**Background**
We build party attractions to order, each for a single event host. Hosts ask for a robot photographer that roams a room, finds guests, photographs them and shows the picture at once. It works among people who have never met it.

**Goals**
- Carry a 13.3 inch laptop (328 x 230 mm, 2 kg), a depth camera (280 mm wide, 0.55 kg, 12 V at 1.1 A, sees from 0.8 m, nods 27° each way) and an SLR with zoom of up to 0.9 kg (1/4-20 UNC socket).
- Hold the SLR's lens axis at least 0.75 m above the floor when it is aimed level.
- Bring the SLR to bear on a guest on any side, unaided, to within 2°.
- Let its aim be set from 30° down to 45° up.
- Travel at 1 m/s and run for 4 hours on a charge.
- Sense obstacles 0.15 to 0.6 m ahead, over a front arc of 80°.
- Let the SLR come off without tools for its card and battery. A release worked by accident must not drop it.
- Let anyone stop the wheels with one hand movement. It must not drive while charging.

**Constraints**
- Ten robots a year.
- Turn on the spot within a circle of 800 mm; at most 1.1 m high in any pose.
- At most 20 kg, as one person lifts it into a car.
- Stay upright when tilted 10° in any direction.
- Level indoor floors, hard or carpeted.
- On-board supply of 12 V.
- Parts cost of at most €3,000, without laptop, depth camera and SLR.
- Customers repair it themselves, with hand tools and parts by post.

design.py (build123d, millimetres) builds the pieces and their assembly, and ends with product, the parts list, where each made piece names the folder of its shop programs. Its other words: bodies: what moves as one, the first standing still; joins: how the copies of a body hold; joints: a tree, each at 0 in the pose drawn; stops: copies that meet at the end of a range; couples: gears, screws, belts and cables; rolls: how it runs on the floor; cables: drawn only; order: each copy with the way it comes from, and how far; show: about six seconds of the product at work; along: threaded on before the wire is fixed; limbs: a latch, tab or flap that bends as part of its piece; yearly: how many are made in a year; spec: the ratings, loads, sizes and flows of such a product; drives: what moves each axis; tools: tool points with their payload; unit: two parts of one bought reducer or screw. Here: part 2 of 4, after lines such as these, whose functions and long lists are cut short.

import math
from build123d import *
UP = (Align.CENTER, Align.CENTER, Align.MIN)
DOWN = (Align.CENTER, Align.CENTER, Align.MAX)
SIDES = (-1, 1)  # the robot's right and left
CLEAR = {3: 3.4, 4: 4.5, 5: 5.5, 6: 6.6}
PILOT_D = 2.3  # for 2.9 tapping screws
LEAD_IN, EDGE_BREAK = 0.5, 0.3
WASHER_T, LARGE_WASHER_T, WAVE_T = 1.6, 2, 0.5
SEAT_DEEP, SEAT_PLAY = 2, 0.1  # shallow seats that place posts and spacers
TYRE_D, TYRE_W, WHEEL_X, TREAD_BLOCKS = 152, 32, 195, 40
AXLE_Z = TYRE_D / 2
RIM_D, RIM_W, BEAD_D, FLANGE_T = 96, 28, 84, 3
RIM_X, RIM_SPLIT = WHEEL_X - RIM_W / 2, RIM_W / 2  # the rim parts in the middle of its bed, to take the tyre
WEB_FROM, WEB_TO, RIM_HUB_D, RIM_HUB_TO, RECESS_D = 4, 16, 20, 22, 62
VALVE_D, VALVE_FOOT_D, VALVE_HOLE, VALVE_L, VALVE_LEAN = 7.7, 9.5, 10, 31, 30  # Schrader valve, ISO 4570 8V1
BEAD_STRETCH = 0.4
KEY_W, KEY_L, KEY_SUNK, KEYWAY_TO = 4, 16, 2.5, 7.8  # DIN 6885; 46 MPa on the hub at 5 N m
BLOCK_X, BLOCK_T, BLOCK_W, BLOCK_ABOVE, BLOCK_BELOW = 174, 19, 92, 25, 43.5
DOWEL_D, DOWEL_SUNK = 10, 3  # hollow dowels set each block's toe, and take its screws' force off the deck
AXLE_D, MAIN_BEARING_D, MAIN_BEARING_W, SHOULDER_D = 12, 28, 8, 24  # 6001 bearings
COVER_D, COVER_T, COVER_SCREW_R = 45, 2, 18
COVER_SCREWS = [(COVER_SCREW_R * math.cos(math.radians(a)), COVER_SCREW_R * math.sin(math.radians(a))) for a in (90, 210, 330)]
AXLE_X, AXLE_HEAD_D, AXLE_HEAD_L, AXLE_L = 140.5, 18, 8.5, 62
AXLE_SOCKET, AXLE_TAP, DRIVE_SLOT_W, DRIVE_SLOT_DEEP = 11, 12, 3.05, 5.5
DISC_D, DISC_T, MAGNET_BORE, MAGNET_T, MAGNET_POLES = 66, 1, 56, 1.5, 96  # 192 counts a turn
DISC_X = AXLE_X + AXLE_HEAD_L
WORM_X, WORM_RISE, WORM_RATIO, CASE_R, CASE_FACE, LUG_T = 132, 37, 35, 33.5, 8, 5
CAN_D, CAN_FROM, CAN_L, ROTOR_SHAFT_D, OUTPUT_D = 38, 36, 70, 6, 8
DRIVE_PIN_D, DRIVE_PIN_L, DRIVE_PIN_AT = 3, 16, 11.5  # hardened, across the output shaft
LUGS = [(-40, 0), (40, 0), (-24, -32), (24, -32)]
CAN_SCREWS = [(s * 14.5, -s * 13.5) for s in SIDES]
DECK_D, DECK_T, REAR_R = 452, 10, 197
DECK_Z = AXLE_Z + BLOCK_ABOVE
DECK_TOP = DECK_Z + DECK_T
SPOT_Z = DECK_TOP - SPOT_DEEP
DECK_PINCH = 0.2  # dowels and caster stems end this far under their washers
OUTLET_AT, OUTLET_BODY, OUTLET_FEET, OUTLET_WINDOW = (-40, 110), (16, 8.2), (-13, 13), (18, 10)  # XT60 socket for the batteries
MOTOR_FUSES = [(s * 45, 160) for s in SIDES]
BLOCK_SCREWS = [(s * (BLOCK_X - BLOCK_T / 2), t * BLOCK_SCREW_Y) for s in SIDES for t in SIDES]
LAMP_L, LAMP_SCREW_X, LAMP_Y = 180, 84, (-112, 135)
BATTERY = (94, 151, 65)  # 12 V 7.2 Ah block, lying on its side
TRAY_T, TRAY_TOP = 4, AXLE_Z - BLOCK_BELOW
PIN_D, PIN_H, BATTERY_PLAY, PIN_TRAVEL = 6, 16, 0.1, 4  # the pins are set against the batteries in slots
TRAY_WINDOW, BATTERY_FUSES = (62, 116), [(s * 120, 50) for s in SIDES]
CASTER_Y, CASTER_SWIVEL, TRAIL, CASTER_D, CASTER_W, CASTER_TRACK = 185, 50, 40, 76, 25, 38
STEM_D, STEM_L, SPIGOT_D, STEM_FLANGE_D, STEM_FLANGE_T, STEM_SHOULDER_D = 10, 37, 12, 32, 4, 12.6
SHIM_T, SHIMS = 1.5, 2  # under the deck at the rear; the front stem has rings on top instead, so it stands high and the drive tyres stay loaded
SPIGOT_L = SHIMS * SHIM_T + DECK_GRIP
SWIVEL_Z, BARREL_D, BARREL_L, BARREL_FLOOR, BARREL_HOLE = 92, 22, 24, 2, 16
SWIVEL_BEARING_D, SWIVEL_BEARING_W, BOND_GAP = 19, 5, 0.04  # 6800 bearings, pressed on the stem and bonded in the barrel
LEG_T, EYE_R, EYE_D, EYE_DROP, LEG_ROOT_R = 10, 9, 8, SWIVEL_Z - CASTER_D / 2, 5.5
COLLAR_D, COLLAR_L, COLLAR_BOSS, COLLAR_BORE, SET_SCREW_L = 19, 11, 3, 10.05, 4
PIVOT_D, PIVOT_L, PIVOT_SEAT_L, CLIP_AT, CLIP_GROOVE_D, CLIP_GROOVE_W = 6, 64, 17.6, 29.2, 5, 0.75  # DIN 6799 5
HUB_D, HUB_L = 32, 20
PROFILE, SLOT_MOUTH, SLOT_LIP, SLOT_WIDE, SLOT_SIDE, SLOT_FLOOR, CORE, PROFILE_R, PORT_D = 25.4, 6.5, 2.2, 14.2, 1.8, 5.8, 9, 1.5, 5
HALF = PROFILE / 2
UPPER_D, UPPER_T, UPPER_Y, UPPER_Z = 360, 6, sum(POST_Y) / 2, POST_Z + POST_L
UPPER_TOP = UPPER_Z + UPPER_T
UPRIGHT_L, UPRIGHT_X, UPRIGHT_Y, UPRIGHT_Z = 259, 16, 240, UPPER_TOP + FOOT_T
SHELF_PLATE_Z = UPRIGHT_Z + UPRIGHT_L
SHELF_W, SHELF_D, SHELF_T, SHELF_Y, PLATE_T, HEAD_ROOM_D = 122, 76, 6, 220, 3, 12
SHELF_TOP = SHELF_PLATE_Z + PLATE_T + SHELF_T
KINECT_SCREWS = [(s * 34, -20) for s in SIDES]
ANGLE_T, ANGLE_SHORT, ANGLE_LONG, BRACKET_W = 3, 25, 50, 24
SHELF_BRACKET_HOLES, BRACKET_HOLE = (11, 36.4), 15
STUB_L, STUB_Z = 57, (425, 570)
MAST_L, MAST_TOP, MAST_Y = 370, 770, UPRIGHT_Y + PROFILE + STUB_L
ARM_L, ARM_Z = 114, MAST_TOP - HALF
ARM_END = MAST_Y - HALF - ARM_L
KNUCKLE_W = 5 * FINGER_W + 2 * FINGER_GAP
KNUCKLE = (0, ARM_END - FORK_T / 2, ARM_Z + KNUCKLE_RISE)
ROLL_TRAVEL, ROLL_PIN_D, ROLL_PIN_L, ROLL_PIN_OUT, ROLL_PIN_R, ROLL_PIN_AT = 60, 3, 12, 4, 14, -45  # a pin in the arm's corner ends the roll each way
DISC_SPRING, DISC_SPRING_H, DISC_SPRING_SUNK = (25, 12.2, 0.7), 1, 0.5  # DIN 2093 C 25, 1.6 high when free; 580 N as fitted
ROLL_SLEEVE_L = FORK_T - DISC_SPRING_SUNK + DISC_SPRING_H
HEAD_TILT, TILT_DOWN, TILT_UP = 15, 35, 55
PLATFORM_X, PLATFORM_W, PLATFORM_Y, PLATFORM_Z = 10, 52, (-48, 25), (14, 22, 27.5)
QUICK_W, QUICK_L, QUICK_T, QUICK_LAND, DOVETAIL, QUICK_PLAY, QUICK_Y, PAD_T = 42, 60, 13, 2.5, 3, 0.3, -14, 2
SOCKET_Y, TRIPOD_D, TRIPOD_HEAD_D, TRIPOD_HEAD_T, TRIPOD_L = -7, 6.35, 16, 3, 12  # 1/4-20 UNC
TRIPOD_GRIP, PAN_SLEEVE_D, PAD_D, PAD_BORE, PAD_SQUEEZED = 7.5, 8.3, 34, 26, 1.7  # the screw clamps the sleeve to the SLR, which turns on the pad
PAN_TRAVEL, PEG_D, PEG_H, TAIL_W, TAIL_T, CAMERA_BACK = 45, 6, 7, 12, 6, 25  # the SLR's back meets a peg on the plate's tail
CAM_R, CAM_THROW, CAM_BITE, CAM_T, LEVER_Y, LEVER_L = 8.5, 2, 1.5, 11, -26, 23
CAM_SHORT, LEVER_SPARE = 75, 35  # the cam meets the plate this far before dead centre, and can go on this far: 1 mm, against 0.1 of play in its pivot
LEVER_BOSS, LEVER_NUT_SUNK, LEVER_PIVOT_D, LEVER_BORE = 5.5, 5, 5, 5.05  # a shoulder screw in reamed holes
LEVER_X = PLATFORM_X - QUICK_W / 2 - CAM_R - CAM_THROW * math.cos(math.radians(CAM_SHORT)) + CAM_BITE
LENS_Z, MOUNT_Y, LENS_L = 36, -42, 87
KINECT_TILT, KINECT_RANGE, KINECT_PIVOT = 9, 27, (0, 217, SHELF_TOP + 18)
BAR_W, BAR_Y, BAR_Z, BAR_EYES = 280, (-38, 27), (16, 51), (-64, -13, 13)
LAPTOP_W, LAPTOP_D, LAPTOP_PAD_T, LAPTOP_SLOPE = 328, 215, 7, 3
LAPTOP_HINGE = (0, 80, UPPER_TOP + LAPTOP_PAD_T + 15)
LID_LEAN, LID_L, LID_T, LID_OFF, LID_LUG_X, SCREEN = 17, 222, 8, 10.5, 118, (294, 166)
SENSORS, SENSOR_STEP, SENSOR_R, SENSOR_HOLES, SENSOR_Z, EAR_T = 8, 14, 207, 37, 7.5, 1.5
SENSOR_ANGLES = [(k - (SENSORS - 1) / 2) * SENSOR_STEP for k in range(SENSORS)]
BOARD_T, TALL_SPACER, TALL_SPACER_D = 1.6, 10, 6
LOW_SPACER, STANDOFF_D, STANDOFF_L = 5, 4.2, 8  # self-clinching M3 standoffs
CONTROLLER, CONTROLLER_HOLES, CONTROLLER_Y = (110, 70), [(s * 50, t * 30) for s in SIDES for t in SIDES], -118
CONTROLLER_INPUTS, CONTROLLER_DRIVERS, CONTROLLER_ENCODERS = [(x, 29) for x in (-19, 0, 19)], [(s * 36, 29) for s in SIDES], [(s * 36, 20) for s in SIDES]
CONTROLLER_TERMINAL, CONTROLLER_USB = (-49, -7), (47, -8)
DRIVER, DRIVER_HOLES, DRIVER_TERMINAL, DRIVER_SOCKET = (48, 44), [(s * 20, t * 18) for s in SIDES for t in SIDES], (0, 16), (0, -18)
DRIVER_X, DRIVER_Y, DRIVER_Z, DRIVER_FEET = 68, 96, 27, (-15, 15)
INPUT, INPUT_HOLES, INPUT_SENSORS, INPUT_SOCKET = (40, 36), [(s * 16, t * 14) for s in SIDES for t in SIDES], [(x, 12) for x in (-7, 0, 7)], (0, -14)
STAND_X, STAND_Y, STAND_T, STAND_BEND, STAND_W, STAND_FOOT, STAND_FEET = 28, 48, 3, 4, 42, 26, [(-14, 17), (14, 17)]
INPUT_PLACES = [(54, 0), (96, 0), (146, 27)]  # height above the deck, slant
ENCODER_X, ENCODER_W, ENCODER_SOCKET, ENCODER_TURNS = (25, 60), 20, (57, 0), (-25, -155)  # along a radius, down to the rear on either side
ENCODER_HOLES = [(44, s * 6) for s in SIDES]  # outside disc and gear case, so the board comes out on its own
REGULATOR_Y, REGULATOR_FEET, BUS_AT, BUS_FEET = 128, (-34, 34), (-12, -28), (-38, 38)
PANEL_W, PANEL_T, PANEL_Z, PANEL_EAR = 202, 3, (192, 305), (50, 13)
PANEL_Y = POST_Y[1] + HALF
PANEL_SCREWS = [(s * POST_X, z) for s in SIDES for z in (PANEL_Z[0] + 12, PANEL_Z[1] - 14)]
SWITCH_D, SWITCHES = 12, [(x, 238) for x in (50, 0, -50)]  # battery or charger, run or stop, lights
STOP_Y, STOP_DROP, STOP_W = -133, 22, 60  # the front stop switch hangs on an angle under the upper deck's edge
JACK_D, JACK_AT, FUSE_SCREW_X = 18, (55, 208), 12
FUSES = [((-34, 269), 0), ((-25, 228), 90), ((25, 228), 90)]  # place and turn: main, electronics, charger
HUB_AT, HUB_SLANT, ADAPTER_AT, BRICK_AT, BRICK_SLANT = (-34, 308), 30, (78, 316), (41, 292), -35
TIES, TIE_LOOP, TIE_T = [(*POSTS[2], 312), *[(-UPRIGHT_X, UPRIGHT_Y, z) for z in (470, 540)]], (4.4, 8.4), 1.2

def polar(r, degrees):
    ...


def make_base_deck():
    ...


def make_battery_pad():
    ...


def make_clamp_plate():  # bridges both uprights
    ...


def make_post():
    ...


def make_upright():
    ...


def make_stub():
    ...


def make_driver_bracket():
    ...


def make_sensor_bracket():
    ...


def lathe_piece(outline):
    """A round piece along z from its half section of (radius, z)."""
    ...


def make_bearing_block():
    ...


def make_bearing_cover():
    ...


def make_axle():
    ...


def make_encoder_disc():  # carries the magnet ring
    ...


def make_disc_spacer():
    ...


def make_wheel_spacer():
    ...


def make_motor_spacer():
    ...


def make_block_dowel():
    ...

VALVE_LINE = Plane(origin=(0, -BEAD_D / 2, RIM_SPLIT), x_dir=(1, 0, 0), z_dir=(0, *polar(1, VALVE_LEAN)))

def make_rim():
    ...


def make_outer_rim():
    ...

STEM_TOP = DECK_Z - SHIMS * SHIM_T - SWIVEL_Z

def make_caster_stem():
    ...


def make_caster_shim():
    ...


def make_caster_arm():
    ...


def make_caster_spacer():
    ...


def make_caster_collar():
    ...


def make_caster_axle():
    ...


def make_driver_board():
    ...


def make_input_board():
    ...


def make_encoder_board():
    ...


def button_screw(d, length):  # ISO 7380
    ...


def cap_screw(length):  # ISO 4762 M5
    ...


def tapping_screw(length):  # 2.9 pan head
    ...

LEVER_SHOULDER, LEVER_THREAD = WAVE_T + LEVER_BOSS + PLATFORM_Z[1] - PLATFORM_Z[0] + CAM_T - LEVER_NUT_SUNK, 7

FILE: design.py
def make_lever_screw():  # shoulder screw with a low head
    r, end = (LEVER_PIVOT_D - 0.02) / 2, -LEVER_SHOULDER - LEVER_THREAD
    blank = lathe_piece([(0, end), (1.6, end), (2, end + 0.4), (2, -LEVER_SHOULDER), (r, -LEVER_SHOULDER), (r, 0), (4.5, 0), (4.5, 1.5), (3.5, 2.2), (0, 2.2)])
    with BuildPart() as screw:
        add(blank)
        with BuildSketch(Plane.XY.offset(2.2)):
            RegularPolygon(1.25, 6, major_radius=False)
        extrude(amount=-1.8, mode=Mode.SUBTRACT)
    return screw.part


def make_roll_pin():  # ISO 2338 3x12
    with BuildPart() as dowel:
        Cylinder(ROLL_PIN_D / 2, ROLL_PIN_L, align=UP)
        chamfer(dowel.edges().filter_by(GeomType.CIRCLE), 0.3)
    return dowel.part


def make_roll_spring():  # as fitted
    outside, bore, t = DISC_SPRING
    return lathe_piece([(outside / 2, 0), (outside / 2, t), (bore / 2, DISC_SPRING_H), (bore / 2, DISC_SPRING_H - t)])


def make_end_cap():  # its peg is pressed into the profile's bore
    with BuildPart() as cap:
        with BuildSketch():
            RectangleRounded(PROFILE, PROFILE, PROFILE_R)
        extrude(amount=-4)
        fillet(cap.edges().group_by(Axis.Z)[0], 1.2)
        Cylinder((PORT_D + CONTACT_GRIP) / 2, 9, align=UP)
        chamfer(cap.edges().sort_by(Axis.Z)[-1], LEAD_IN)
    return cap.part


def make_set_screw():  # ISO 4026 M4x4
    with BuildPart() as screw:
        Cylinder(2, SET_SCREW_L, align=DOWN)
        chamfer(screw.edges().filter_by(GeomType.CIRCLE).sort_by(Axis.Z)[0], 0.45)
        with BuildSketch():
            RegularPolygon(1, 6, major_radius=False)
        extrude(amount=-1.5, mode=Mode.SUBTRACT)
    return screw.part


def make_tilt_bolt():  # ISO 4017 M6x50
    with BuildPart() as bolt:
        with BuildSketch():
            RegularPolygon(5, 6, major_radius=False)
        extrude(amount=4)
        Cylinder(3, 50, align=DOWN)
    return bolt.part


def nut(d, flats, high):
    with BuildPart() as piece:
        with BuildSketch():
            RegularPolygon(flats / 2, 6, major_radius=False)
        extrude(amount=high)
        Hole(d / 2)
    return piece.part


def ring(outside, bore, high):
    with BuildPart() as piece:
        Cylinder(outside / 2, high, align=UP)
        Hole(bore / 2)
    return piece.part


def lock_nut(d):  # ISO 10511
    flats, body, high = {3: (5.5, 2.4, 4), 4: (7, 3.2, 5)}[d]
    blank = nut(d, flats, body)
    with BuildPart() as piece:
        add(blank)
        with Locations((0, 0, body)):
            Cone(0.47 * flats, 0.4 * flats, high - body, align=UP)
        Hole(d / 2)
    return piece.part


T_NUT_NECK, T_NUT_T = 1.8, 4.2


def make_t_nut():  # its shoulders lie on z = 0
    with BuildPart() as piece:
        with BuildSketch(Plane.XZ):
            half = [(4.2, -T_NUT_T), (6.5, -SLOT_SIDE), (6.5, 0), (3.15, 0), (3.15, T_NUT_NECK)]
            Polygon(*half, *[(-x, z) for x, z in reversed(half)], align=None)
        extrude(amount=8, both=True)
        with Locations((0, 5.7, CORE / 2 - HALF + SLOT_LIP + 2)):
            Sphere(2)  # its sprung ball bears on the slot's floor
        Hole(3)
    return piece.part


def make_clip():  # DIN 6799 5
    with BuildPart() as clip:
        Cylinder(5.5, 0.7, align=UP)
        Hole(CLIP_GROOVE_D / 2)
        Box(6, 4.2, 0.7, align=(Align.MIN, Align.CENTER, Align.MIN), mode=Mode.SUBTRACT)
    return clip.part


def make_key():  # DIN 6885 A 4x4x16
    with BuildPart() as key:
        with BuildSketch(Plane.ZX):
            SlotOverall(KEY_L, KEY_W)
        extrude(amount=KEY_W)
    return key.part


def make_tripod_screw():  # 1/4-20 UNC
    with BuildPart() as screw:
        Cylinder(TRIPOD_HEAD_D / 2, TRIPOD_HEAD_T, align=UP)
        Cylinder(TRIPOD_D / 2, TRIPOD_L, align=DOWN)
        with Locations((0, 0, TRIPOD_HEAD_T)):
            Box(TRIPOD_HEAD_D, 1.8, 1.4, align=DOWN, mode=Mode.SUBTRACT)
    return screw.part


def make_wing_knob():
    with BuildPart() as knob:
        Cone(7.5, 6.5, 22, align=UP)
        with BuildSketch(Plane.XZ) as wings:
            Polygon((-6, 12), (6, 12), (19, 19), (19, 27), (9, 27), (0, 22), (-9, 27), (-19, 27), (-19, 19), align=None)
            fillet([v for v in wings.vertices() if abs(v.X) > 18], 3)
        extrude(amount=3, both=True)
        Cylinder(3, 16, align=UP, mode=Mode.SUBTRACT)
    return knob.part


# ---------------------------------------------------------------- bought: wheels and gearmotors

SIDEWALL_RIBS = [(52, 13.3), (64.5, 15.4)]  # radius, and distance from the middle


def make_tyre():
    r, w, seat, lip = TYRE_D / 2, TYRE_W / 2, RIM_W / 2 - FLANGE_T, RIM_D / 2 + 0.5
    bead, shoulder, crown = (BEAD_D - BEAD_STRETCH) / 2, (r - 7, w - 1.5), (r - 2, 8)
    with BuildPart() as tyre:
        with BuildSketch(Plane.XZ):
            with BuildLine():
                Polyline((lip, seat), (bead, seat), (bead, -seat), (lip, -seat))
                for s in SIDES:
                    ThreePointArc((lip, s * seat), (r - 16, s * w), (r - 11, s * (w - 0.5)))
                    Polyline((r - 11, s * (w - 0.5)), (shoulder[0], s * shoulder[1]), (crown[0] - 1, s * (crown[1] + 2)), (crown[0], s * crown[1]))
                ThreePointArc(crown, (r, 0), (crown[0], -crown[1]))
            make_face()
            air = [(45, 8.6), (52, 9.5), (60, 13), (66, 11), (70, 5)]  # inside the tube
            Polygon(*reversed(air), *[(x, -z) for x, z in air], align=None, mode=Mode.SUBTRACT)
            with Locations(*[(r, z) for z in (-6.5, -2.2, 2.2, 6.5)]):
                Rectangle(6, 1.2, mode=Mode.SUBTRACT)
            with Locations(*[(x, s * z) for x, z in SIDEWALL_RIBS for s in SIDES]):
                Circle(0.6)
        revolve(axis=Axis.Z)
        with Locations(*[Rot(0, 0, (k + 0.5 + s / 4) * 360 / TREAD_BLOCKS) * Pos(r - 2.5, 0, s * 12.5) for s in SIDES for k in range(TREAD_BLOCKS)]):
            Box(7, 2, 8, mode=Mode.SUBTRACT)
        with Locations(Pos(0, 0, -RIM_W / 2) * VALVE_LINE.location):
            Cylinder((VALVE_FOOT_D + BOND_GAP) / 2, 14, mode=Mode.SUBTRACT)
    return tyre.part


def make_valve():  # rubber foot, threaded stem and cap
    foot, stem, cap = VALVE_FOOT_D / 2, VALVE_D / 2, VALVE_L - 12
    return lathe_piece([(1.5, -4), (foot, -4), (foot, 9), (stem, 12), (stem, cap), (4.5, cap), (4.5, VALVE_L - 4), (3, VALVE_L), (0, VALVE_L), (0, cap), (1.5, cap)])


def make_caster_tyre():
    r, w = CASTER_D / 2, CASTER_W / 2
    with BuildPart() as tyre:
        with BuildSketch(Plane.XZ):
            with BuildLine():
                Line((HUB_D / 2, HUB_L / 2), (HUB_D / 2, -HUB_L / 2))
                for s in SIDES:
                    Line((HUB_D / 2, s * HUB_L / 2), (r - w - 4, s * w))
                    Line((r - w - 4, s * w), (r - w, s * w))
                ThreePointArc((r - w, w), (r, 0), (r - w, -w))
            make_face()
            with Locations(*[(r - w + polar(w, a)[0], polar(w, a)[1]) for a in (-42, -25, -8, 8, 25, 42)]):
                Circle(0.6, mode=Mode.SUBTRACT)
        revolve(axis=Axis.Z)
    return tyre.part


def make_caster_hub():
    with BuildPart() as hub:
        Cylinder(HUB_D / 2, HUB_L)
        Hole(PIVOT_D / 2 + 0.025)
        with Locations((0, 0, HUB_L / 2), Rot(180, 0, 0) * Pos(0, 0, HUB_L / 2)):
            with PolarLocations(10.5, 8):
                Hole(2.6, 3)
    return hub.part


WORM_LINE = Plane(origin=(0, WORM_RISE, 0), x_dir=(0, 1, 0), z_dir=(1, 0, 0))
WORM_NOSE, WHEEL_ROOM, WORM_WHEEL_R = -56, (-8, 5), 30.7


def make_left_gear_case():
    with BuildPart() as case:
        with BuildSketch(Plane.XZ):
            Polygon((0, CASE_FACE), (CASE_R, CASE_FACE), (CASE_R, -9), (CASE_R - 2, -11), (25, -11), (25, -19), (22, -22), (0, -22), align=None)
        revolve(axis=Axis.Z)
        with BuildSketch(Plane.XY.offset(CASE_FACE)):
            for x, y in LUGS:
                SlotCenterPoint((0.8 * x, 0.8 * y), (x, y), 12)
        extrude(amount=-LUG_T)
        with Locations(*LUGS):
            Hole(CLEAR[5] / 2)
        with BuildSketch(Plane.XY):
            Polygon(*[(x, WORM_RISE + r) for x, r in ((WORM_NOSE - 5, 0), (CAN_FROM, 0), (CAN_FROM, 19), (22, 19), (12, 13), (-18, 13), (-24, 10), (-28, 10), (-31, 7), (WORM_NOSE, 6), (WORM_NOSE, 4), (WORM_NOSE - 5, 4))], align=None)
        revolve(axis=Axis((0, WORM_RISE, 0), (1, 0, 0)))
        with BuildSketch(WORM_LINE.offset(CAN_FROM)):
            RectangleRounded(42, 40, 15)
        extrude(amount=-5)
        with Locations(WORM_LINE.offset(CAN_FROM - 5)):  # heads of the screws that hold the can
            with Locations(*CAN_SCREWS):
                Cylinder(2.6, 2.2, align=DOWN)
                with Locations((0, 0, -2.2)):
                    Box(0.8, 4, 1.6, mode=Mode.SUBTRACT)
        with Locations(*[(x, WORM_RISE, 0) for x in (-14, 4)]):
            Cylinder(15, 2, rotation=(0, 90, 0))
        with Locations((0, 0, WHEEL_ROOM[0])):  # the rooms inside
            Cylinder(WORM_WHEEL_R + 0.6, WHEEL_ROOM[1] - WHEEL_ROOM[0], align=UP, mode=Mode.SUBTRACT)
        with Locations((0, 0, -19)):
            Cylinder(OUTPUT_D / 2 + 0.025, 30, align=UP, mode=Mode.SUBTRACT)
        with Locations(WORM_LINE):
            for r, start, end in ((ROTOR_SHAFT_D / 2 + 0.025, WORM_NOSE + 6, 24), (7, -16, 16), (15, 24, CAN_FROM)):
                with Locations((0, 0, start)):
                    Cylinder(r, end - start, align=UP, mode=Mode.SUBTRACT)
    return case.part


def make_right_gear_case():
    left = make_left_gear_case()
    with BuildPart() as case:
        add(mirror(left, Plane.YZ, mode=Mode.PRIVATE))
    return case.part


def make_motor_can():
    r, bush = CAN_D / 2, ROTOR_SHAFT_D / 2 + 0.025
    return lathe_piece([(r - 1.5, 0), (r, 0), (r, CAN_L - 4), (r - 1, CAN_L - 1.5), (r - 4, CAN_L), (8, CAN_L), (7, CAN_L + 7), (5, CAN_L + 9), (0, CAN_L + 9), (0, CAN_L + 6), (bush, CAN_L + 6), (bush, CAN_L - 2),
                        (r - 1.5, CAN_L - 5), (r - 1.5, 56), (13, 56), (13, 16), (r - 1.5, 16)])


def make_armature():  # shaft with worm, commutator and wound stack
    s, a, end = ROTOR_SHAFT_D / 2, CAN_FROM, CAN_FROM + CAN_L + 5.9
    blank = lathe_piece([(0, WORM_NOSE + 6.1), (s, WORM_NOSE + 6.1), (s, -14), (6, -13), (6, 13), (s, 14), (s, 26), (5.5, 26), (5.5, a + 4), (10, a + 10), (10, a + 18), (12.5, a + 18), (12.5, a + 54), (10, a + 54), (9, a + 61), (s, a + 62), (s, end), (0, end)])
    with BuildPart() as armature:
        add(blank)
        with Locations((0, 0, a + 18)):
            with PolarLocations(12, 8):
                Box(4, 2, 36, align=UP, mode=Mode.SUBTRACT)
    return armature.part


def make_worm_wheel():  # with the output shaft and its drive pin
    s, (low, high), tip = OUTPUT_D / 2 - 0.01, WHEEL_ROOM, AXLE_X - WORM_X + AXLE_SOCKET - 1.5
    blank = lathe_piece([(0, -18.8), (s, -18.8), (s, low + 0.1), (9, low + 0.1), (9, low + 2), (WORM_WHEEL_R, low + 3), (WORM_WHEEL_R, high - 1), (9, high - 1), (9, high - 0.1), (s, high - 0.1), (s, tip - 0.5), (s - 0.5, tip), (0, tip)])
    with BuildPart() as wheel:
        add(blank)
        with Locations((0, 0, DRIVE_PIN_AT)):
            Cylinder(DRIVE_PIN_D / 2, DRIVE_PIN_L, rotation=(0, 90, 0))
    return wheel.part


# ---------------------------------------------------------------- bought: electrics

BLADE_Y, BLADE_Z = 58, (-22, 22)  # minus, plus


def make_battery():
    with BuildPart() as battery:
        Box(*BATTERY)
        fillet(battery.edges().filter_by(Axis.X), 2.5)
        with BuildSketch(Plane.YZ.offset(BATTERY[0] / 2 - 12)):  # the lid's seam
            Rectangle(BATTERY[1] + 2, BATTERY[2] + 2)
            RectangleRounded(BATTERY[1] - 1, BATTERY[2] - 1, 2, mode=Mode.SUBTRACT)
        extrude(amount=0.8, mode=Mode.SUBTRACT)
        for z in BLADE_Z:  # 4.8 blade terminals
            with BuildSketch(Plane.XY.offset(z)):
                Polygon(*[(BATTERY[0] / 2 + x, BLADE_Y + y) for x, y in ((0, 9), (0, 8), (3.2, 8), (3.2, 0), (4, 0), (4, 9))], align=None)
            extrude(amount=2.4, both=True)
        with Locations((BATTERY[0] / 2, BLADE_Y + 8, BLADE_Z[1])):
            Box(0.8, 10, 10, align=(Align.MIN, Align.CENTER, Align.CENTER))  # the plus pole's collar
    return battery.part


def make_range_sensor():
    with BuildPart() as sensor:
        Box(29.5, 6.5, 13, align=(Align.CENTER, Align.MAX, Align.CENTER))
        with BuildSketch(Plane.XZ):
            SlotOverall(SENSOR_HOLES + 7.5, 7.5)
            with GridLocations(SENSOR_HOLES, 0, 2, 1):
                Circle(1.6, mode=Mode.SUBTRACT)
        extrude(amount=EAR_T)
        with BuildSketch(Plane.XZ.offset(6.5)):
            Rectangle(29.5, 8.4)
        extrude(amount=5)
        with BuildSketch(Plane.XZ.offset(11.5)):
            with Locations((-10, 0)):
                Rectangle(7.5, 7.2)
            with Locations((6, 0)):
                Rectangle(16, 7.2)
        extrude(amount=2)
        with Locations(*[Plane(origin=(x, -13.5, 0), z_dir=(0, -1, 0)) for x in (-10, 10)]):
            CounterSinkHole(2, 3, 1.5, counter_sink_angle=120)
    return sensor.part


PLUG_H, CONTACT_GRIP = 8.5, 0.06


def header(ways):
    """A keyed JST PH header with its plug in it."""
    with BuildPart() as piece:
        Box(2 * ways + 1.9, 4.5, 6, align=UP)
        Box(2 * ways + 0.6, 3.4, PLUG_H, align=UP)
        with Locations((0, 2.25, 2)):
            Box(2 * ways - 3, 1, 4, align=UP, mode=Mode.SUBTRACT)
    return piece.part


def make_encoder_plug():  # JST SH, side entry
    with BuildPart() as piece:
        Box(6, 4.2, 2.9, align=UP)
        with Locations((0, 2.5, 0.4)):
            Box(5, 1, 2.2, align=UP)
    return piece.part


TERMINAL_PITCH, TERMINAL_D, TERMINAL_MOUTH = 5.08, 9.8, 4


def terminal_block(ways):
    """Screw terminals whose mouths face +y."""
    with BuildPart() as block:
        with BuildSketch(Plane.YZ):
            Polygon((-TERMINAL_D / 2, 0), (TERMINAL_D / 2, 0), (TERMINAL_D / 2, 8), (3, 13.5), (-3.5, 13.5), (-TERMINAL_D / 2, 9), align=None)
        extrude(amount=ways * TERMINAL_PITCH / 2, both=True)
        with Locations((0, 0, 13.5)):
            with GridLocations(TERMINAL_PITCH, 0, ways, 1):
                Hole(1.8, 2.5)
        with Locations((0, TERMINAL_D / 2, TERMINAL_MOUTH)):
            with GridLocations(TERMINAL_PITCH, 0, ways, 1):
                Box(3.4, 2, 3.6, mode=Mode.SUBTRACT)
    return block.part


def make_usb_socket():  # type B, with its plug
    with BuildPart() as socket:
        Box(16, 12, 11, align=UP)
        with BuildSketch(Plane.YZ.offset(8)):
            with Locations((0, 6)):
                RectangleRounded(11, 10, 2)
        extrude(amount=20)
    return socket.part


def make_usb_plug():  # type A; it goes in toward +x
    with BuildPart() as plug:
        with BuildSketch(Plane.YZ):
            RectangleRounded(15, 7.5, 3)
        extrude(amount=-22)
        with BuildSketch(Plane.YZ):
            Rectangle(12, 4.5 + CONTACT_GRIP)
        extrude(amount=9)
        with Locations((-22, 0, 0)):
            Cone(3.4, 2.6, 8, rotation=(0, -90, 0), align=UP)
    return plug.part


def make_camera_plug():  # mini USB, angled
    with BuildPart() as plug:
        with BuildSketch(Plane.YZ):
            RectangleRounded(7, 10, 2)
        extrude(amount=13)
        with BuildSketch(Plane.YZ):
            Rectangle(3 + CONTACT_GRIP, 7)
        extrude(amount=-6)
    return plug.part


def make_regulator():
    with BuildPart() as unit:
        Box(42, 56, 24, align=UP)
        with BuildSketch():
            RectangleRounded(24, 2 * REGULATOR_FEET[1] + 10, 4)
        extrude(amount=2)
        with Locations((0, 0, 24)):
            with GridLocations(7.5, 0, 5, 1):
                Box(5, 56, 8, align=DOWN, mode=Mode.SUBTRACT)
        with Locations(*[(0, y) for y in REGULATOR_FEET]):
            Hole(1.6)
    return unit.part


BUS_WAYS, BUS_PITCH, BUS_ROW, BUS_H = 7, 9, 8, 11


def make_bus_block():  # a plus and a minus bar of seven screws each
    with BuildPart() as block:
        with BuildSketch():
            RectangleRounded(2 * BUS_FEET[1] + 10, 28, 3)
        extrude(amount=2)
        Box(BUS_WAYS * BUS_PITCH + 2, 28, BUS_H - 3, align=UP)
        Box(BUS_WAYS * BUS_PITCH + 2, 2, BUS_H + 5, align=UP)
        with GridLocations(BUS_PITCH, 2 * BUS_ROW, BUS_WAYS, 2):
            Cylinder(3.2, BUS_H, align=UP)
        with Locations(*[(x, 0) for x in BUS_FEET]):
            Hole(1.6)
    return block.part


SWITCH_BACK, SWITCH_TAG = 24, 8


SWITCH_LEVER = Pos(0, 0, 9) * Rot(-10, 0, 0)


def make_toggle_switch():  # a changeover: its lever, when up, joins the middle tag to the lower one
    with BuildPart() as switch:
        Box(16, 28, SWITCH_BACK - 6, align=DOWN)
        Cylinder(SWITCH_D / 2, 11, align=UP)
        with GridLocations(0, SWITCH_TAG, 1, 3):
            Box(6.3, 0.8, SWITCH_BACK, align=DOWN)
        with Locations(SWITCH_LEVER):
            Cone(1.8, 2.6, 16, align=UP)
            with Locations((0, 0, 16)):
                Sphere(2.9)
    return switch.part


def make_stop_paddle():  # is struck down to stop the wheels
    with BuildPart() as paddle:
        with BuildSketch(Plane.XZ) as face:
            Polygon((-5, 4), (5, 4), (14, 18), (14, 36), (-14, 36), (-14, 18), align=None)
            fillet(face.vertices().group_by(Axis.Y)[-1], 5)
        extrude(amount=4.5, both=True)
        Cylinder(2.4, 19, align=UP, mode=Mode.SUBTRACT)
    return paddle.part


JACK_BACK, JACK_PITCH = 20, 7


def make_charge_jack():  # SAE two-pole: the batteries' plus lies deep in its socket, and no laptop's plug fits
    blank = lathe_piece([(0, -JACK_BACK), (7, -JACK_BACK), (7, -12), (JACK_D / 2, -12), (JACK_D / 2, 0), (12, 0), (12, 2), (11, 3), (0, 3)])
    with BuildPart() as jack:
        add(blank)
        with Locations((JACK_PITCH / 2, 0, 3)):
            Hole(2.3, 14)
        with Locations((-JACK_PITCH / 2, 0, 3)):
            Hole(4, 11)
            Cylinder(2.2, 11, align=DOWN)
    return jack.part


OUTLET_TOP, OUTLET_MOUTH, OUTLET_PITCH, BATTERY_PLUG = 6, (13.5, 6), 7.2, (8, 8)  # the plug's nose and grip


def make_battery_socket():  # XT60 panel socket
    with BuildPart() as socket:
        with BuildSketch():
            RectangleRounded(2 * OUTLET_FEET[1] + 8, 13, 3)
        extrude(amount=2)
        with BuildSketch(Plane.XY.offset(OUTLET_TOP)):
            RectangleRounded(*OUTLET_BODY, 1)
        extrude(amount=-OUTLET_TOP - DECK_T - 2)
        with BuildSketch(Plane.XY.offset(-DECK_T - 2)) as mouth:
            Rectangle(*OUTLET_MOUTH)
            chamfer(mouth.vertices().group_by(Axis.X)[0], 2)  # keys the plug
        extrude(amount=BATTERY_PLUG[0], mode=Mode.SUBTRACT)
        with Locations(*[(x, 0) for x in OUTLET_FEET]):
            Hole(1.6)
    return socket.part


def make_battery_plug():  # XT60
    with BuildPart() as plug:
        with BuildSketch():
            RectangleRounded(*OUTLET_BODY, 1)
        extrude(amount=-BATTERY_PLUG[1])
        with BuildSketch() as nose:
            Rectangle(OUTLET_MOUTH[0], OUTLET_MOUTH[1] + CONTACT_GRIP)
            chamfer(nose.vertices().group_by(Axis.X)[0], 2.1)
        extrude(amount=BATTERY_PLUG[0] - 0.5)
    return plug.part


FUSE_BOX = (34, 18, 16)


def make_fuse_holder():
    with BuildPart() as holder:
        Box(*FUSE_BOX, align=UP)
        fillet(holder.edges().filter_by(Axis.Z), 2)
        with Locations((0, 0, FUSE_BOX[2])):
            Box(19.2, 5.2, 8, align=DOWN, mode=Mode.SUBTRACT)
        with Locations(*[Pos(s * FUSE_SCREW_X, 0, 0) * Rot(180, 0, 0) for s in SIDES]):
            Hole(1.5, 8)
    return holder.part


def make_fuse():  # ATO blade
    with BuildPart() as fuse:
        Box(19, 5, 12, align=UP)
    return fuse.part


HUB, BRICK, ADAPTER = (76, 15, 30), (54, 24, 24), (40, 22, 22)


def rounded_box(size, r):
    with BuildPart() as box:
        Box(*size, align=UP)
        fillet(box.edges().filter_by(Axis.Z), r)
        fillet(box.edges().group_by(Axis.Z)[-1], r / 2)
    return box.part


def make_lamp():
    with BuildPart() as lamp:
        with BuildSketch():
            RectangleRounded(LAMP_L, 12, 3)
        extrude(amount=2)
        with GridLocations(17, 0, 9, 1):
            Box(5, 5, 3.5, align=UP)
        with Locations(*[(s * LAMP_SCREW_X, 0) for s in SIDES]):
            Hole(1.6)
    return lamp.part


def make_cable_tie():
    """Drawn round a member and the two camera leads that run along its side."""
    with BuildPart() as tie:
        with BuildSketch():
            with Locations((0, -HALF - 2.5)):
                Rectangle(5, 5)
            for grown, mode in ((TIE_T, Mode.ADD), (0, Mode.SUBTRACT)):
                RectangleRounded(PROFILE + 2 * grown, PROFILE + 2 * grown, PROFILE_R + grown, mode=mode)
                with Locations((-HALF, 0)):
                    RectangleRounded(2 * (TIE_LOOP[0] + grown), TIE_LOOP[1] + 2 * grown, 1.5 + grown, mode=mode)
        extrude(amount=3.6)
    return tie.part


def make_laptop_pad():
    with BuildPart() as pad:
        Box(50, 25, LAPTOP_PAD_T, align=UP)
    return pad.part


# ---------------------------------------------------------------- bought: laptop, drawn about its hinge

LAPTOP_UNDER = UPPER_TOP + LAPTOP_PAD_T - LAPTOP_HINGE[2]
KEY_DECK = Plane.XY.rotated((LAPTOP_SLOPE, 0, 0)).offset(10)
KEYS, KEYS_Y, LAPTOP_PORTS = (14, 6, 20, 18), -78, [(-105, -4), (-184, -8)]
LAPTOP_LAMPS, CARD_SLOT_X = (-17, -7, 3, 68), 120  # three lamps and the microphone


def make_laptop_base():
    nose = KEY_DECK.from_local_coords((0, -LAPTOP_D, 0))
    with BuildPart() as base:
        with BuildSketch(Plane.YZ):
            Polygon((-2, LAPTOP_UNDER), (-2, 0), (KEY_DECK.origin.Y, KEY_DECK.origin.Z), (nose.Y, nose.Z), (nose.Y, nose.Z - 6), (nose.Y + 18, LAPTOP_UNDER), align=None)
            Circle(10)
        extrude(amount=LAPTOP_W / 2, both=True)
        with BuildSketch(Plane.XY.offset(LAPTOP_UNDER)):
            with Locations((0, nose.Y)):
                RectangleRounded(LAPTOP_W, 2 * LAPTOP_D, 7, align=(Align.CENTER, Align.MIN))
        extrude(amount=40, mode=Mode.INTERSECT)
        with BuildSketch(KEY_DECK):
            with Locations((0, KEYS_Y)):
                RectangleRounded(KEYS[0] * KEYS[2] + 4, KEYS[1] * KEYS[3] + 4, 3)
        extrude(amount=-3, mode=Mode.SUBTRACT)
        with BuildSketch(KEY_DECK):
            with Locations((-15, -173)):
                RectangleRounded(90, 58, 3)  # touch pad
            with Locations((0, -12)):
                SlotOverall(190, 7)  # speaker
        extrude(amount=-0.5, mode=Mode.SUBTRACT)
        with BuildSketch(Plane.YZ.offset(-LAPTOP_W / 2)):
            with Locations((-45, -5)):
                with GridLocations(8, 0, 9, 1):
                    Rectangle(5, 9)  # vents
        extrude(amount=4, mode=Mode.SUBTRACT)
        with BuildSketch(Plane.YZ.offset(-LAPTOP_W / 2)):
            with Locations(*LAPTOP_PORTS):
                Rectangle(12, 4.5)  # USB A
            with Locations((-135, -6)):
                Trapezoid(15, 5, 70, rotation=180)  # HDMI
            with Locations((-3, 2)):
                Rectangle(7, 3)  # lock slot
        extrude(amount=9, mode=Mode.SUBTRACT)
        with BuildSketch(Plane.XZ.offset(-nose.Y)):
            with Locations(*[(x, nose.Z - 4.2) for x in LAPTOP_LAMPS]):
                Circle(1)
            with Locations((CARD_SLOT_X, nose.Z - 4)):
                SlotOverall(28, 2.4)
        extrude(amount=-2, mode=Mode.SUBTRACT)
        with BuildSketch(KEY_DECK.offset(-1.5)):  # seam between palm rest and bottom shell
            with Locations((0, -14)):
                Rectangle(LAPTOP_W + 4, LAPTOP_D, align=(Align.CENTER, Align.MAX))
            with Locations((0, 0.5 - LAPTOP_D)):
                RectangleRounded(LAPTOP_W - 1, LAPTOP_D + 10, 7, align=(Align.CENTER, Align.MIN), mode=Mode.SUBTRACT)
        extrude(amount=-0.5, mode=Mode.SUBTRACT)
        with Locations(*[(s * LID_LUG_X, 0, 0) for s in SIDES]):
            Box(24.2, 21, 40, mode=Mode.SUBTRACT)
            Cylinder(2.52, 40, rotation=(0, 90, 0), mode=Mode.SUBTRACT)
    return base.part


def make_keyboard():
    across, rows, px, py = KEYS
    with BuildPart() as keyboard:
        Box(across * px + 2, rows * py + 2, 0.8, align=UP)
        last = (1 - rows) * py / 2
        keys = [((k - (across - 1) / 2) * px, last + row * py) for k in range(across) for row in range(rows)]
        with Locations(*[(x, y) for x, y in keys if y > last or abs(x) > 3 * px]):
            Box(px - 3.5, py - 3, 3, align=UP)
        with Locations((0, last)):
            Box(6 * px - 3.5, py - 3, 3, align=UP)  # space bar
    return keyboard.part


SCREEN_Z = 114


def make_laptop_lid():
    with BuildPart() as lid:
        with BuildSketch(Plane.XZ.offset(-LID_OFF)):
            with Locations((0, -6)):
                RectangleRounded(LAPTOP_W, LID_L + 6, 8, align=(Align.CENTER, Align.MIN))
        extrude(amount=-LID_T)
        fillet(lid.edges().group_by(Axis.Y)[-1], 4)
        with BuildSketch(Plane.XZ.offset(-LID_OFF)):
            with Locations((0, SCREEN_Z)):
                Rectangle(*SCREEN)
            with Locations((0, LID_L - 9), (8, LID_L - 9)):
                Circle(1.6)  # web camera
        extrude(amount=-2, mode=Mode.SUBTRACT)
        with BuildSketch(Plane.XZ.offset(-LID_OFF)):  # rubber bumpers on the bezel
            with Locations((0, SCREEN_Z)):
                with GridLocations(LAPTOP_W - 12, 70, 2, 2):
                    SlotOverall(16, 2.5, rotation=90)
        extrude(amount=0.4)
        with Locations(*[(s * LID_LUG_X, 0, 0) for s in SIDES]):
            Cylinder(7, 24, rotation=(0, 90, 0))
            Box(24, LID_OFF, 10, align=(Align.CENTER, Align.MIN, Align.CENTER))
            Cylinder(2.5, 38, rotation=(0, 90, 0))
    return lid.part


def make_screen():
    with BuildPart() as screen:
        Box(SCREEN[0] - 2.4, 1, SCREEN[1] - 2.4, align=(Align.CENTER, Align.MAX, Align.CENTER))
    return screen.part


# ---------------------------------------------------------------- bought: depth camera, drawn about its tilt axis

FOOT_UNDER = SHELF_TOP - KINECT_PIVOT[2]
FOOT_PLAN = [(-43, -29), (43, -29), (35, 35), (-35, 35)]
FOOT_HOLES = [(x, y + SHELF_Y - KINECT_PIVOT[1]) for x, y in KINECT_SCREWS]


def make_kinect_foot():
    with BuildPart() as foot:
        for z, k in ((FOOT_UNDER, 0.97), (FOOT_UNDER + 13, 1), (FOOT_UNDER + 26, 0.3)):
            with BuildSketch(Plane.XY.offset(z)) as level:
                Polygon(*[(x * k, y * k) for x, y in FOOT_PLAN], align=None)
                fillet(level.vertices(), 6 * k)
        loft(ruled=True)
        Cylinder(6.5, 12.2, rotation=(0, 90, 0), mode=Mode.SUBTRACT)
        Cylinder(2.02, 24, rotation=(0, 90, 0), mode=Mode.SUBTRACT)
        with BuildSketch(Plane.YZ):
            Polygon((-5.5, 0), (5.5, 0), (11.5, 12), (-11.5, 12), align=None)
        extrude(amount=6.1, both=True, mode=Mode.SUBTRACT)
        with Locations(*[Pos(x, y, FOOT_UNDER) * Rot(180, 0, 0) for x, y in FOOT_HOLES]):
            Hole(PILOT_D / 2, 9)  # the front two of the foot's four mounting holes
    return foot.part


BAR_EYE_Z = sum(BAR_Z) / 2

def make_kinect_bar():
    (front, rear), high = BAR_Y, BAR_Z[1] - BAR_Z[0]
    with BuildPart() as bar:
        for y, w, h in ((front, BAR_W - 4, high - 6), (front + 3, BAR_W, high), (rear - 3, BAR_W - 36, high - 8), (rear, BAR_W - 42, high - 13)):
            with BuildSketch(Plane.XZ.offset(-y)):
                with Locations((0, BAR_EYE_Z)):
                    RectangleRounded(w, h, 4)
        loft(ruled=True)
        with BuildSketch(Plane.XZ.offset(-front)):
            with Locations(*[(x, BAR_EYE_Z) for x in BAR_EYES]):
                Circle(10)
            with Locations((-38, BAR_EYE_Z)):
                Circle(1.5)
        extrude(amount=-3, mode=Mode.SUBTRACT)
        with BuildSketch(Plane.XY.offset(BAR_Z[0])):  # grilles of the microphones
            with Locations(*[(s * 78, front + 16) for s in SIDES]):
                with GridLocations(6, 0, 16, 1):
                    Rectangle(2, 16)
        extrude(amount=2.5, mode=Mode.SUBTRACT)
        with BuildSketch(Plane.XY.offset(BAR_EYE_Z - 10)):  # vents in both ends
            for s in SIDES:
                with Locations(*[(s * (BAR_W / 2 - 18 * k / (rear - front - 6)), front + 3 + k) for k in range(8, 56, 6)]):
                    Rectangle(4, 2.5)
        extrude(amount=20, mode=Mode.SUBTRACT)
        Box(12, 8, BAR_Z[0] + 5, align=UP)
        Cylinder(6, 12, rotation=(0, 90, 0))
        Cylinder(2, 23, rotation=(0, 90, 0))
    return bar.part


def make_kinect_lens():
    return lathe_piece([(0, 0), (9.9, 0), (9.9, 3), (8.5, 3), (4.5, 1), (3, 1.8), (0, 2.2)])


# ---------------------------------------------------------------- bought: SLR, drawn about its tripod socket

CAMERA_PORT = (53, 2, 24)
BAYONET = [(27, 0), (27, -1.5), (29, -1.5), (29, -3.5), (0, -3.5)]


SEAM = 0.6
GRIP_X, GRIP = -59.5, [(0.5, 27, -48, 11), (5, 32, -52, 13), (30, 33, -53, 14), (56, 33, -56, 14), (67, 31, -50, 13), (75, 22, -30, 9)]  # height, width, front, radius
HUMP = [(24, 56, 56, 88), (4, 74, 52, 96), (-24, 72, 52, 98), (-48, 58, 62, 98), (-66, 42, 76, 94)]  # y, width, bottom, top
FLASH_FROM = (-8, 82)  # y and z of the pop-up flash's seam


def camera_hump(inset):
    """The housing of prism and flash."""
    with BuildPart() as hump:
        for y, w, low, top in HUMP:
            with BuildSketch(Plane.XZ.offset(-max(y, HUMP[-1][0] + inset))) as section:
                with Locations((0, (low + top) / 2)):
                    Trapezoid(w - 3 * inset, top - low - 2 * inset, 68)
                fillet(section.vertices(), (top - low) / 5 - inset)
        loft()
    return hump.part


def door_seam(plane, centre, size, r):
    with BuildSketch(plane) as seam:
        with Locations(centre):
            RectangleRounded(*size, r)
            RectangleRounded(size[0] - 2 * SEAM, size[1] - 2 * SEAM, r - SEAM, mode=Mode.SUBTRACT)
    return seam.sketch


def make_camera_body():
    mount, hump, core = lathe_piece([(0, 0), *BAYONET]), camera_hump(0), camera_hump(SEAM)
    card_door, battery_door = door_seam(Plane.YZ.offset(-74), (-4, 29), (27, 40), 3), door_seam(Plane.XY.offset(1.2), (GRIP_X, -17), (22, 52), 7)
    with BuildPart() as flash_seam:
        with Locations((0, *FLASH_FROM)):
            Box(80, 70, SEAM, align=(Align.CENTER, Align.MAX, Align.MIN))
            Box(80, SEAM, 20, align=(Align.CENTER, Align.MAX, Align.MIN))
        add(core, mode=Mode.SUBTRACT)
    with BuildPart() as body:
        with BuildSketch():
            with Locations((-11, -1)):
                RectangleRounded(128, 2 * CAMERA_BACK + 2, 14)
        extrude(amount=76)
        fillet(body.edges().group_by(Axis.Z)[-1], 11)
        fillet(body.edges().group_by(Axis.Z)[0], 3)
        for z, w, front, r in GRIP:
            with BuildSketch(Plane.XY.offset(z)):
                with Locations((GRIP_X, front)):
                    RectangleRounded(w, 8 - front, r, align=(Align.CENTER, Align.MIN))
        loft(ruled=True)
        for z, w, front, r in (GRIP[1], GRIP[4]):  # edges of the grip's rubber
            with BuildSketch(Plane.XY.offset(z)):
                with Locations((GRIP_X, -28)):
                    Rectangle(w + 4, 32, align=(Align.CENTER, Align.MAX))
                with Locations((GRIP_X, front + SEAM)):
                    RectangleRounded(w - 2 * SEAM, 8 - front, r - SEAM, align=(Align.CENTER, Align.MIN), mode=Mode.SUBTRACT)
            extrude(amount=SEAM / 2, both=True, mode=Mode.SUBTRACT)
        extrude(card_door, amount=-4, mode=Mode.SUBTRACT)
        extrude(battery_door, amount=-2, mode=Mode.SUBTRACT)
        with BuildSketch(Plane.XZ.offset(26)):  # rubber panel between grip and lens mount
            with Locations((-33, 31)):
                RectangleRounded(26, 54, 2)
        extrude(amount=7)
        add(hump)
        add(flash_seam.part, mode=Mode.SUBTRACT)
        with BuildSketch(Plane.XZ.offset(20)):
            with Locations((0, LENS_Z)):
                RectangleRounded(76, 2 * LENS_Z - 2, 26)
        extrude(amount=-MOUNT_Y - 20)
        with Locations((0, MOUNT_Y, LENS_Z)):
            Cylinder(35, 30, rotation=(90, 0, 0), align=UP, mode=Mode.SUBTRACT)
            add(mount, rotation=(90, 0, 0), mode=Mode.SUBTRACT)
        with Locations((0, 22, 78)):
            Box(34, 20, 20)  # eyepiece
        with Locations((0, 32, 78)):
            Box(20, 3, 12, mode=Mode.SUBTRACT)
        with Locations((6, 25, 32)):
            Box(70, 1.6, 50, mode=Mode.SUBTRACT)  # display
        with Locations((0, 6, 94)):
            Box(20, 19, 5, align=UP)  # flash shoe
        with Locations((-46, 2, 74)):
            Cylinder(11, 9, align=UP)  # mode dial
        with Locations(Pos(-60, -42, 69) * Rot(22, 0, 0)):
            Cylinder(5, 4, align=UP)  # shutter button
        with Locations((-60, -27, 70)):
            Cylinder(9, 4, rotation=(90, 0, 0))  # control wheel
        with Locations((-75, 2, 66), (52, 2, 66)):
            Box(6, 14, 5)  # strap lugs
        with Locations((43, -28, 34)):
            Box(8, 10, 18)  # lens release
        with Locations(Plane(origin=(-58, -56, 54), z_dir=(0, -1, 0))):
            Hole(2.5, 2)  # remote sensor
        with Locations(Plane(origin=(0, MOUNT_Y + 6, 1), z_dir=(0, 0, -1))):
            Hole(1.5, 1)  # screw of the front cover
        with Locations(CAMERA_PORT):
            Box(12, 3, 7, mode=Mode.SUBTRACT)
        Cylinder(TRIPOD_D / 2, 6.5, align=UP, mode=Mode.SUBTRACT)  # 1/4-20 UNC
    return body.part


def make_zoom_lens():
    blank = lathe_piece([*reversed(BAYONET), (31, 0), (31, 3), (33.5, 4), (33.5, 15), (32.5, 15.5), (32.5, 17), (34.3, 18), (34.3, 52), (33, 55), (33, 62), (31, 62.5), (31, 72), (32.5, 73), (32.5, LENS_L - 8), (31.5, LENS_L - 7),
                         (32, LENS_L - 1), (31, LENS_L), (29, LENS_L), (29, LENS_L - 3), (22, LENS_L - 4), (17, LENS_L - 7.3), (17, LENS_L - 7.7), (17.8, LENS_L - 8), (17.8, LENS_L - 9), (0, LENS_L - 9)])
    with BuildPart() as lens:
        add(blank)
        with BuildSketch(Plane.XY.offset(22)):
            with PolarLocations(34.3, 54):
                Rectangle(1.4, 1.6)
        extrude(amount=27, mode=Mode.SUBTRACT)
    return lens.part


def make_front_glass():
    with BuildPart() as glass:
        with BuildSketch(Plane.XZ):
            with BuildLine():
                Polyline((0, 4.5), (0, 0), (17.8, 0), (17.8, 1))
                RadiusArc((17.8, 1), (0, 4.5), -47)
            make_face()
        revolve(axis=Axis.Z)
    return glass.part


# ---------------------------------------------------------------- places

def facing(origin, z, x=None):
    return Plane(origin=origin, z_dir=z, x_dir=x).location if x else Plane(origin=origin, z_dir=z).location


def level(points, z):
    return [Pos(x, y, z) for x, y in points]


def within(frames, *places):
    return [frame * place for frame in frames for place in places]


FLIP = Rot(180, 0, 0)
FRONT, BACK = (0, -1, 0), (0, 1, 0)
DRIVES = [facing((0, 0, AXLE_Z), (s, 0, 0), (0, s, 0)) for s in SIDES]  # z runs out along the axle, y is up
WORMS = [facing((s * WORM_X, 0, AXLE_Z + WORM_RISE), BACK, (1, 0, 0)) for s in SIDES]
MAIN_BEARINGS = within(DRIVES, *[Pos(0, 0, BLOCK_X - k * MAIN_BEARING_W) for k in (2, 1)])
ENCODERS = [at * Pos(0, 0, BLOCK_X - BLOCK_T) * Rot(0, 180, 0) * Rot(0, 0, turn) for at, turn in zip(DRIVES, ENCODER_TURNS)]
STEMS = [Pos(0, -CASTER_Y, SWIVEL_Z + SHIMS * SHIM_T), Pos(0, CASTER_Y, SWIVEL_Z)]
STEM_HEADS = within(STEMS, Pos(0, 0, STEM_TOP + SPIGOT_L + DECK_PINCH))
CASTERS = [STEMS[0] * Rot(0, 0, -CASTER_SWIVEL), STEMS[1]]
SWIVEL_BEARINGS = within(STEMS, Pos(0, 0, BARREL_FLOOR - BARREL_L), Pos(0, 0, -SWIVEL_BEARING_W))
COLLARS = within(STEMS, Pos(0, 0, BARREL_FLOOR - BARREL_L - COLLAR_L - COLLAR_BOSS) * Rot(0, 0, -CASTER_SWIVEL))
CASTER_AXLES = within(CASTERS, Pos(0, TRAIL, -EYE_DROP) * Rot(0, 90, 0))
CASTER_WHEELS = within(CASTER_AXLES, *[Pos(0, 0, s * CASTER_TRACK / 2) for s in SIDES])
BATTERIES = [Pos(s * (BATTERY[0] / 2 + 0.1), 0, TRAY_TOP + BATTERY[2] / 2) * Rot(0, 90 - s * 90, 0) for s in SIDES]  # the right one is turned over, so its plus is its lower blade
TINS = [Rot(0, 0, a) * Pos(0, -SENSOR_R, DECK_TOP) for a in SENSOR_ANGLES]
SENSOR_PLUGS = within(TINS, Pos(0, -3.5, SENSOR_Z + 6.5))
CONTROLLER_AT = Pos(0, CONTROLLER_Y, DECK_TOP - SEAT_DEEP + TALL_SPACER)
DRIVER_BRACKETS = [facing((s * DRIVER_X, DRIVER_Y, DECK_TOP), (0, -s, 0), (s, 0, 0)) for s in SIDES]
DRIVERS = [facing((s * (DRIVER_X - LOW_SPACER), DRIVER_Y, DECK_TOP + DRIVER_Z), (-s, 0, 0), (0, -s, 0)) for s in SIDES]
INPUTS = [facing((STAND_X, STAND_Y - LOW_SPACER, DECK_TOP + z), FRONT, (1, 0, 0)) * Rot(0, 0, slant) for z, slant in INPUT_PLACES]
BOARD_CORNERS = within(DRIVERS, *level(DRIVER_HOLES, 0)) + within(INPUTS, *level(INPUT_HOLES, 0))
INPUT_PLUGS = within(INPUTS, *[Pos(x, y, BOARD_T) * Rot(0, 0, 90) for x, y in INPUT_SENSORS])
DRIVER_PLUGS = within([CONTROLLER_AT], *level(CONTROLLER_DRIVERS, BOARD_T)) + within(DRIVERS, Pos(*DRIVER_SOCKET, BOARD_T))
LINK_PLUGS = within([CONTROLLER_AT], *level(CONTROLLER_INPUTS, BOARD_T)) + within(INPUTS, Pos(*INPUT_SOCKET, BOARD_T))
COUNTER_PLUGS = within([CONTROLLER_AT], *level(CONTROLLER_ENCODERS, BOARD_T))
ENCODER_PLUGS = within(ENCODERS, Pos(*ENCODER_SOCKET, BOARD_T) * Rot(0, 0, -90))
POWER_TERMINAL = CONTROLLER_AT * Pos(*CONTROLLER_TERMINAL, BOARD_T) * Rot(0, 0, 90)
MOTOR_TERMINALS = within(DRIVERS, Pos(*DRIVER_TERMINAL, BOARD_T))
USB_SOCKET = CONTROLLER_AT * Pos(*CONTROLLER_USB, BOARD_T)
LAMPS = [Pos(0, y, DECK_Z) * FLIP for y in LAMP_Y]
REGULATOR, BUS, OUTLET = Pos(0, REGULATOR_Y, DECK_TOP), Pos(*BUS_AT, DECK_TOP), Pos(*OUTLET_AT, DECK_TOP)
OUTLET_PLUG = OUTLET * Pos(0, 0, -DECK_T - 2)


def inside_panel(at, slant=0):
    return facing((at[0], PANEL_Y, at[1]), FRONT, (1, 0, 0)) * Rot(0, 0, -slant)


def outside_panel(at, depth=PANEL_T):
    return facing((at[0], PANEL_Y + depth, at[1]), BACK, (-1, 0, 0))


SWITCH_PLACES = [*[outside_panel(at, 0) for at in SWITCHES], facing((0, STOP_Y + ANGLE_T, UPPER_Z - STOP_DROP), FRONT, (1, 0, 0))]  # the last is the front stop
FUSE_PLACES = [inside_panel(at, -turn) for at, turn in FUSES] + within(level(BATTERY_FUSES, TRAY_TOP) + level(MOTOR_FUSES, DECK_TOP), Rot(0, 0, 90))
FUSE_SEATS = within(FUSE_PLACES, Pos(0, 0, FUSE_BOX[2] - 8))
HUB_PLACE, BRICK_PLACE = inside_panel(HUB_AT, HUB_SLANT), inside_panel(BRICK_AT, BRICK_SLANT)
ADAPTER_PLACE = Pos(0, -PROFILE, 0) * inside_panel(ADAPTER_AT, BRICK_SLANT)
SLOT_SEATS = [  # on a member's face, where a screw goes into a T-nut that lies along y
    *[outside_panel(at, 0) for at in PANEL_SCREWS],
    *[facing((-UPRIGHT_X, UPRIGHT_Y - HALF, SHELF_PLATE_Z - z), FRONT, (1, 0, 0)) for z in SHELF_BRACKET_HOLES],
    facing((0, MAST_Y - HALF, ARM_Z - HALF - BRACKET_HOLE), FRONT, (1, 0, 0)),
    Pos(0, MAST_Y - HALF - BRACKET_HOLE, ARM_Z - HALF) * FLIP,
]
SHELF_AT = Pos(0, SHELF_Y, SHELF_PLATE_Z)
CLAMPS = [facing((0, UPRIGHT_Y - HALF, z), FRONT, (1, 0, 0)) for z in STUB_Z]
MAST_BACKS = [facing((0, MAST_Y + HALF, z), BACK) for z in (*STUB_Z, ARM_Z)]
FORK = Pos(0, KNUCKLE[1], ARM_Z)
ARM_AT = facing((0, ARM_END, ARM_Z), BACK, (1, 0, 0))
FENDER = facing((0, ARM_END - ROLL_SLEEVE_L, ARM_Z), FRONT)
KNOB_SEAT = Pos(KNUCKLE) * facing((KNUCKLE_W / 2, 0, 0), (1, 0, 0), BACK)
HEAD = Pos(KNUCKLE) * Rot(-HEAD_TILT, 0, 0)
LEVER = HEAD * Pos(LEVER_X, LEVER_Y, PLATFORM_Z[1]) * Rot(0, 0, -LEVER_SPARE)
LEVER_SEAT = LEVER * Pos(0, 0, PLATFORM_Z[0] - PLATFORM_Z[1] - LEVER_BOSS) * FLIP
CAMERA = HEAD * Pos(PLATFORM_X, SOCKET_Y, PLATFORM_Z[1] + QUICK_T + PAD_SQUEEZED)
LENS = CAMERA * facing((0, MOUNT_Y, LENS_Z), FRONT, (1, 0, 0))
CAMERA_PLUG = CAMERA * Pos(CAMERA_PORT)
KINECT = Pos(KINECT_PIVOT) * Rot(-KINECT_TILT, 0, 0)
LAPTOP = Pos(LAPTOP_HINGE)
LID = LAPTOP * Rot(-LID_LEAN, 0, 0)
LAPTOP_PLUG = LAPTOP * Pos(-LAPTOP_W / 2, *LAPTOP_PORTS[1])

if __name__ == "__main__":
    post, upright, stub, clamp_plate, t_nut = make_post(), make_upright(), make_stub(), make_clamp_plate(), make_t_nut()
    block, cover, axle, disc, key, set_screw = make_bearing_block(), make_bearing_cover(), make_axle(), make_encoder_disc(), make_key(), make_set_screw()
    disc_spacer, wheel_spacer, motor_spacer, dowel = make_disc_spacer(), make_wheel_spacer(), make_motor_spacer(), make_block_dowel()
    rim, outer_rim, tyre, valve = make_rim(), make_outer_rim(), make_tyre(), make_valve()
    can, armature, worm_wheel, battery, battery_pad, lamp = make_motor_can(), make_armature(), make_worm_wheel(), make_battery(), make_battery_pad(), make_lamp()
    stem, caster_arm, caster_spacer, collar, caster_axle = make_caster_stem(), make_caster_arm(), make_caster_spacer(), make_caster_collar(), make_caster_axle()
    caster_tyre, caster_hub, clip, tin, sensor = make_caster_tyre(), make_caster_hub(), make_clip(), make_sensor_bracket(), make_range_sensor()
    driver_bracket, driver_board, input_board, encoder_board = make_driver_bracket(), make_driver_board(), make_input_board(), make_encoder_board()
    switch, paddle, encoder_plug, pad, eye = make_toggle_switch(), make_stop_paddle(), make_encoder_plug(), make_laptop_pad(), make_kinect_lens()
    plug, motor_terminal = {ways: header(ways) for ways in (3, 4, 5, 7)}, terminal_block(4)
    main_inner, main_outer = ring(17.1, AXLE_D, MAIN_BEARING_W), ring(MAIN_BEARING_D, 17.2, MAIN_BEARING_W)
    swivel_inner, swivel_outer = ring(12.9, STEM_D, SWIVEL_BEARING_W), ring(SWIVEL_BEARING_D, 13, SWIVEL_BEARING_W)
    wide_washer, washer, wheel_washer, post_washer = ring(18, 6.4, WASHER_T), ring(12, 6.4, WASHER_T), ring(18, 5.5, LARGE_WASHER_T), ring(22, 6.6, LARGE_WASHER_T)
    magnet, stem_ring = ring(DISC_D, MAGNET_BORE, MAGNET_T), ring(18, SPIGOT_D, SHIM_T)
    tall_spacer, low_spacer, tray_pin = ring(TALL_SPACER_D, 3.2, TALL_SPACER), ring(STANDOFF_D, 3, STANDOFF_L), ring(PIN_D, 4, PIN_H)
    m3, m4 = {n: button_screw(3, n) for n in (6, 8, 10, 16)}, {n: button_screw(4, n) for n in (12, 16, 20)}
    m5, m6, motor_screw = button_screw(5, 12), {n: button_screw(6, n) for n in (10, 12, 16, 20, 25, 30, 35, 40, 45)}, cap_screw(30)
    short_tapping, foot_tapping, long_tapping = tapping_screw(9.5), tapping_screw(16), tapping_screw(19)
    m3_nut, m4_nut, switch_nut = lock_nut(3), lock_nut(4), nut(SWITCH_D, 15, 2.5)
    shim, fuse_holder, fuse, tie = make_caster_shim(), make_fuse_holder(), make_fuse(), make_cable_tie()
    wheel_end = RIM_X + RIM_HUB_TO

    assembly = Compound(children=[
        Pos(0, 0, DECK_Z) * make_base_deck(),  # Base deck-1
        *[at * block for at in within(DRIVES, Pos(0, 0, BLOCK_X))],  # Bearing block
        *[at * dowel for at in level(BLOCK_SCREWS, DECK_Z - DOWEL_SUNK)],  # Block dowel
        *[at * wide_washer for at in level(BLOCK_SCREWS, SPOT_Z)],  # Block washer
        *[at * m6[25] for at in level(BLOCK_SCREWS, SPOT_Z + WASHER_T)],  # Block screw
        *[at * main_outer for at in MAIN_BEARINGS],  # Axle bearing outer
        *[at * main_inner for at in MAIN_BEARINGS],  # Axle bearing inner
        *[at * cover for at in within(DRIVES, Pos(0, 0, BLOCK_X))],  # Bearing cover
        *[at * m3[6] for at in within(DRIVES, *level(COVER_SCREWS, BLOCK_X + COVER_T))],  # Cover screw
        *[at * encoder_board for at in ENCODERS],  # Encoder board
        *[at * encoder_plug for at in ENCODER_PLUGS],  # Encoder plug
        *[at * m3[6] for at in within(ENCODERS, *level(ENCODER_HOLES, BOARD_T))],  # Encoder screw
        *[at * axle for at in within(DRIVES, Pos(0, 0, AXLE_X))],  # Axle
        *[at * disc for at in within(DRIVES, Pos(0, 0, DISC_X))],  # Encoder disc
        *[at * magnet for at in within(DRIVES, Pos(0, 0, DISC_X + DISC_T))],  # Encoder magnet
        *[at * disc_spacer for at in within(DRIVES, Pos(0, 0, DISC_X + DISC_T))],  # Disc spacer
        *[at * motor_spacer for at in within(DRIVES, *level(LUGS, WORM_X + CASE_FACE))],  # Motor spacer
        DRIVES[0] * Pos(0, 0, WORM_X) * make_right_gear_case(),  # Right gear case-1
        DRIVES[1] * Pos(0, 0, WORM_X) * make_left_gear_case(),  # Left gear case-1
        *[at * can for at in within(WORMS, Pos(0, 0, CAN_FROM))],  # Motor can
        *[at * armature for at in WORMS],  # Armature
        *[at * worm_wheel for at in within(DRIVES, Pos(0, 0, WORM_X))],  # Worm wheel
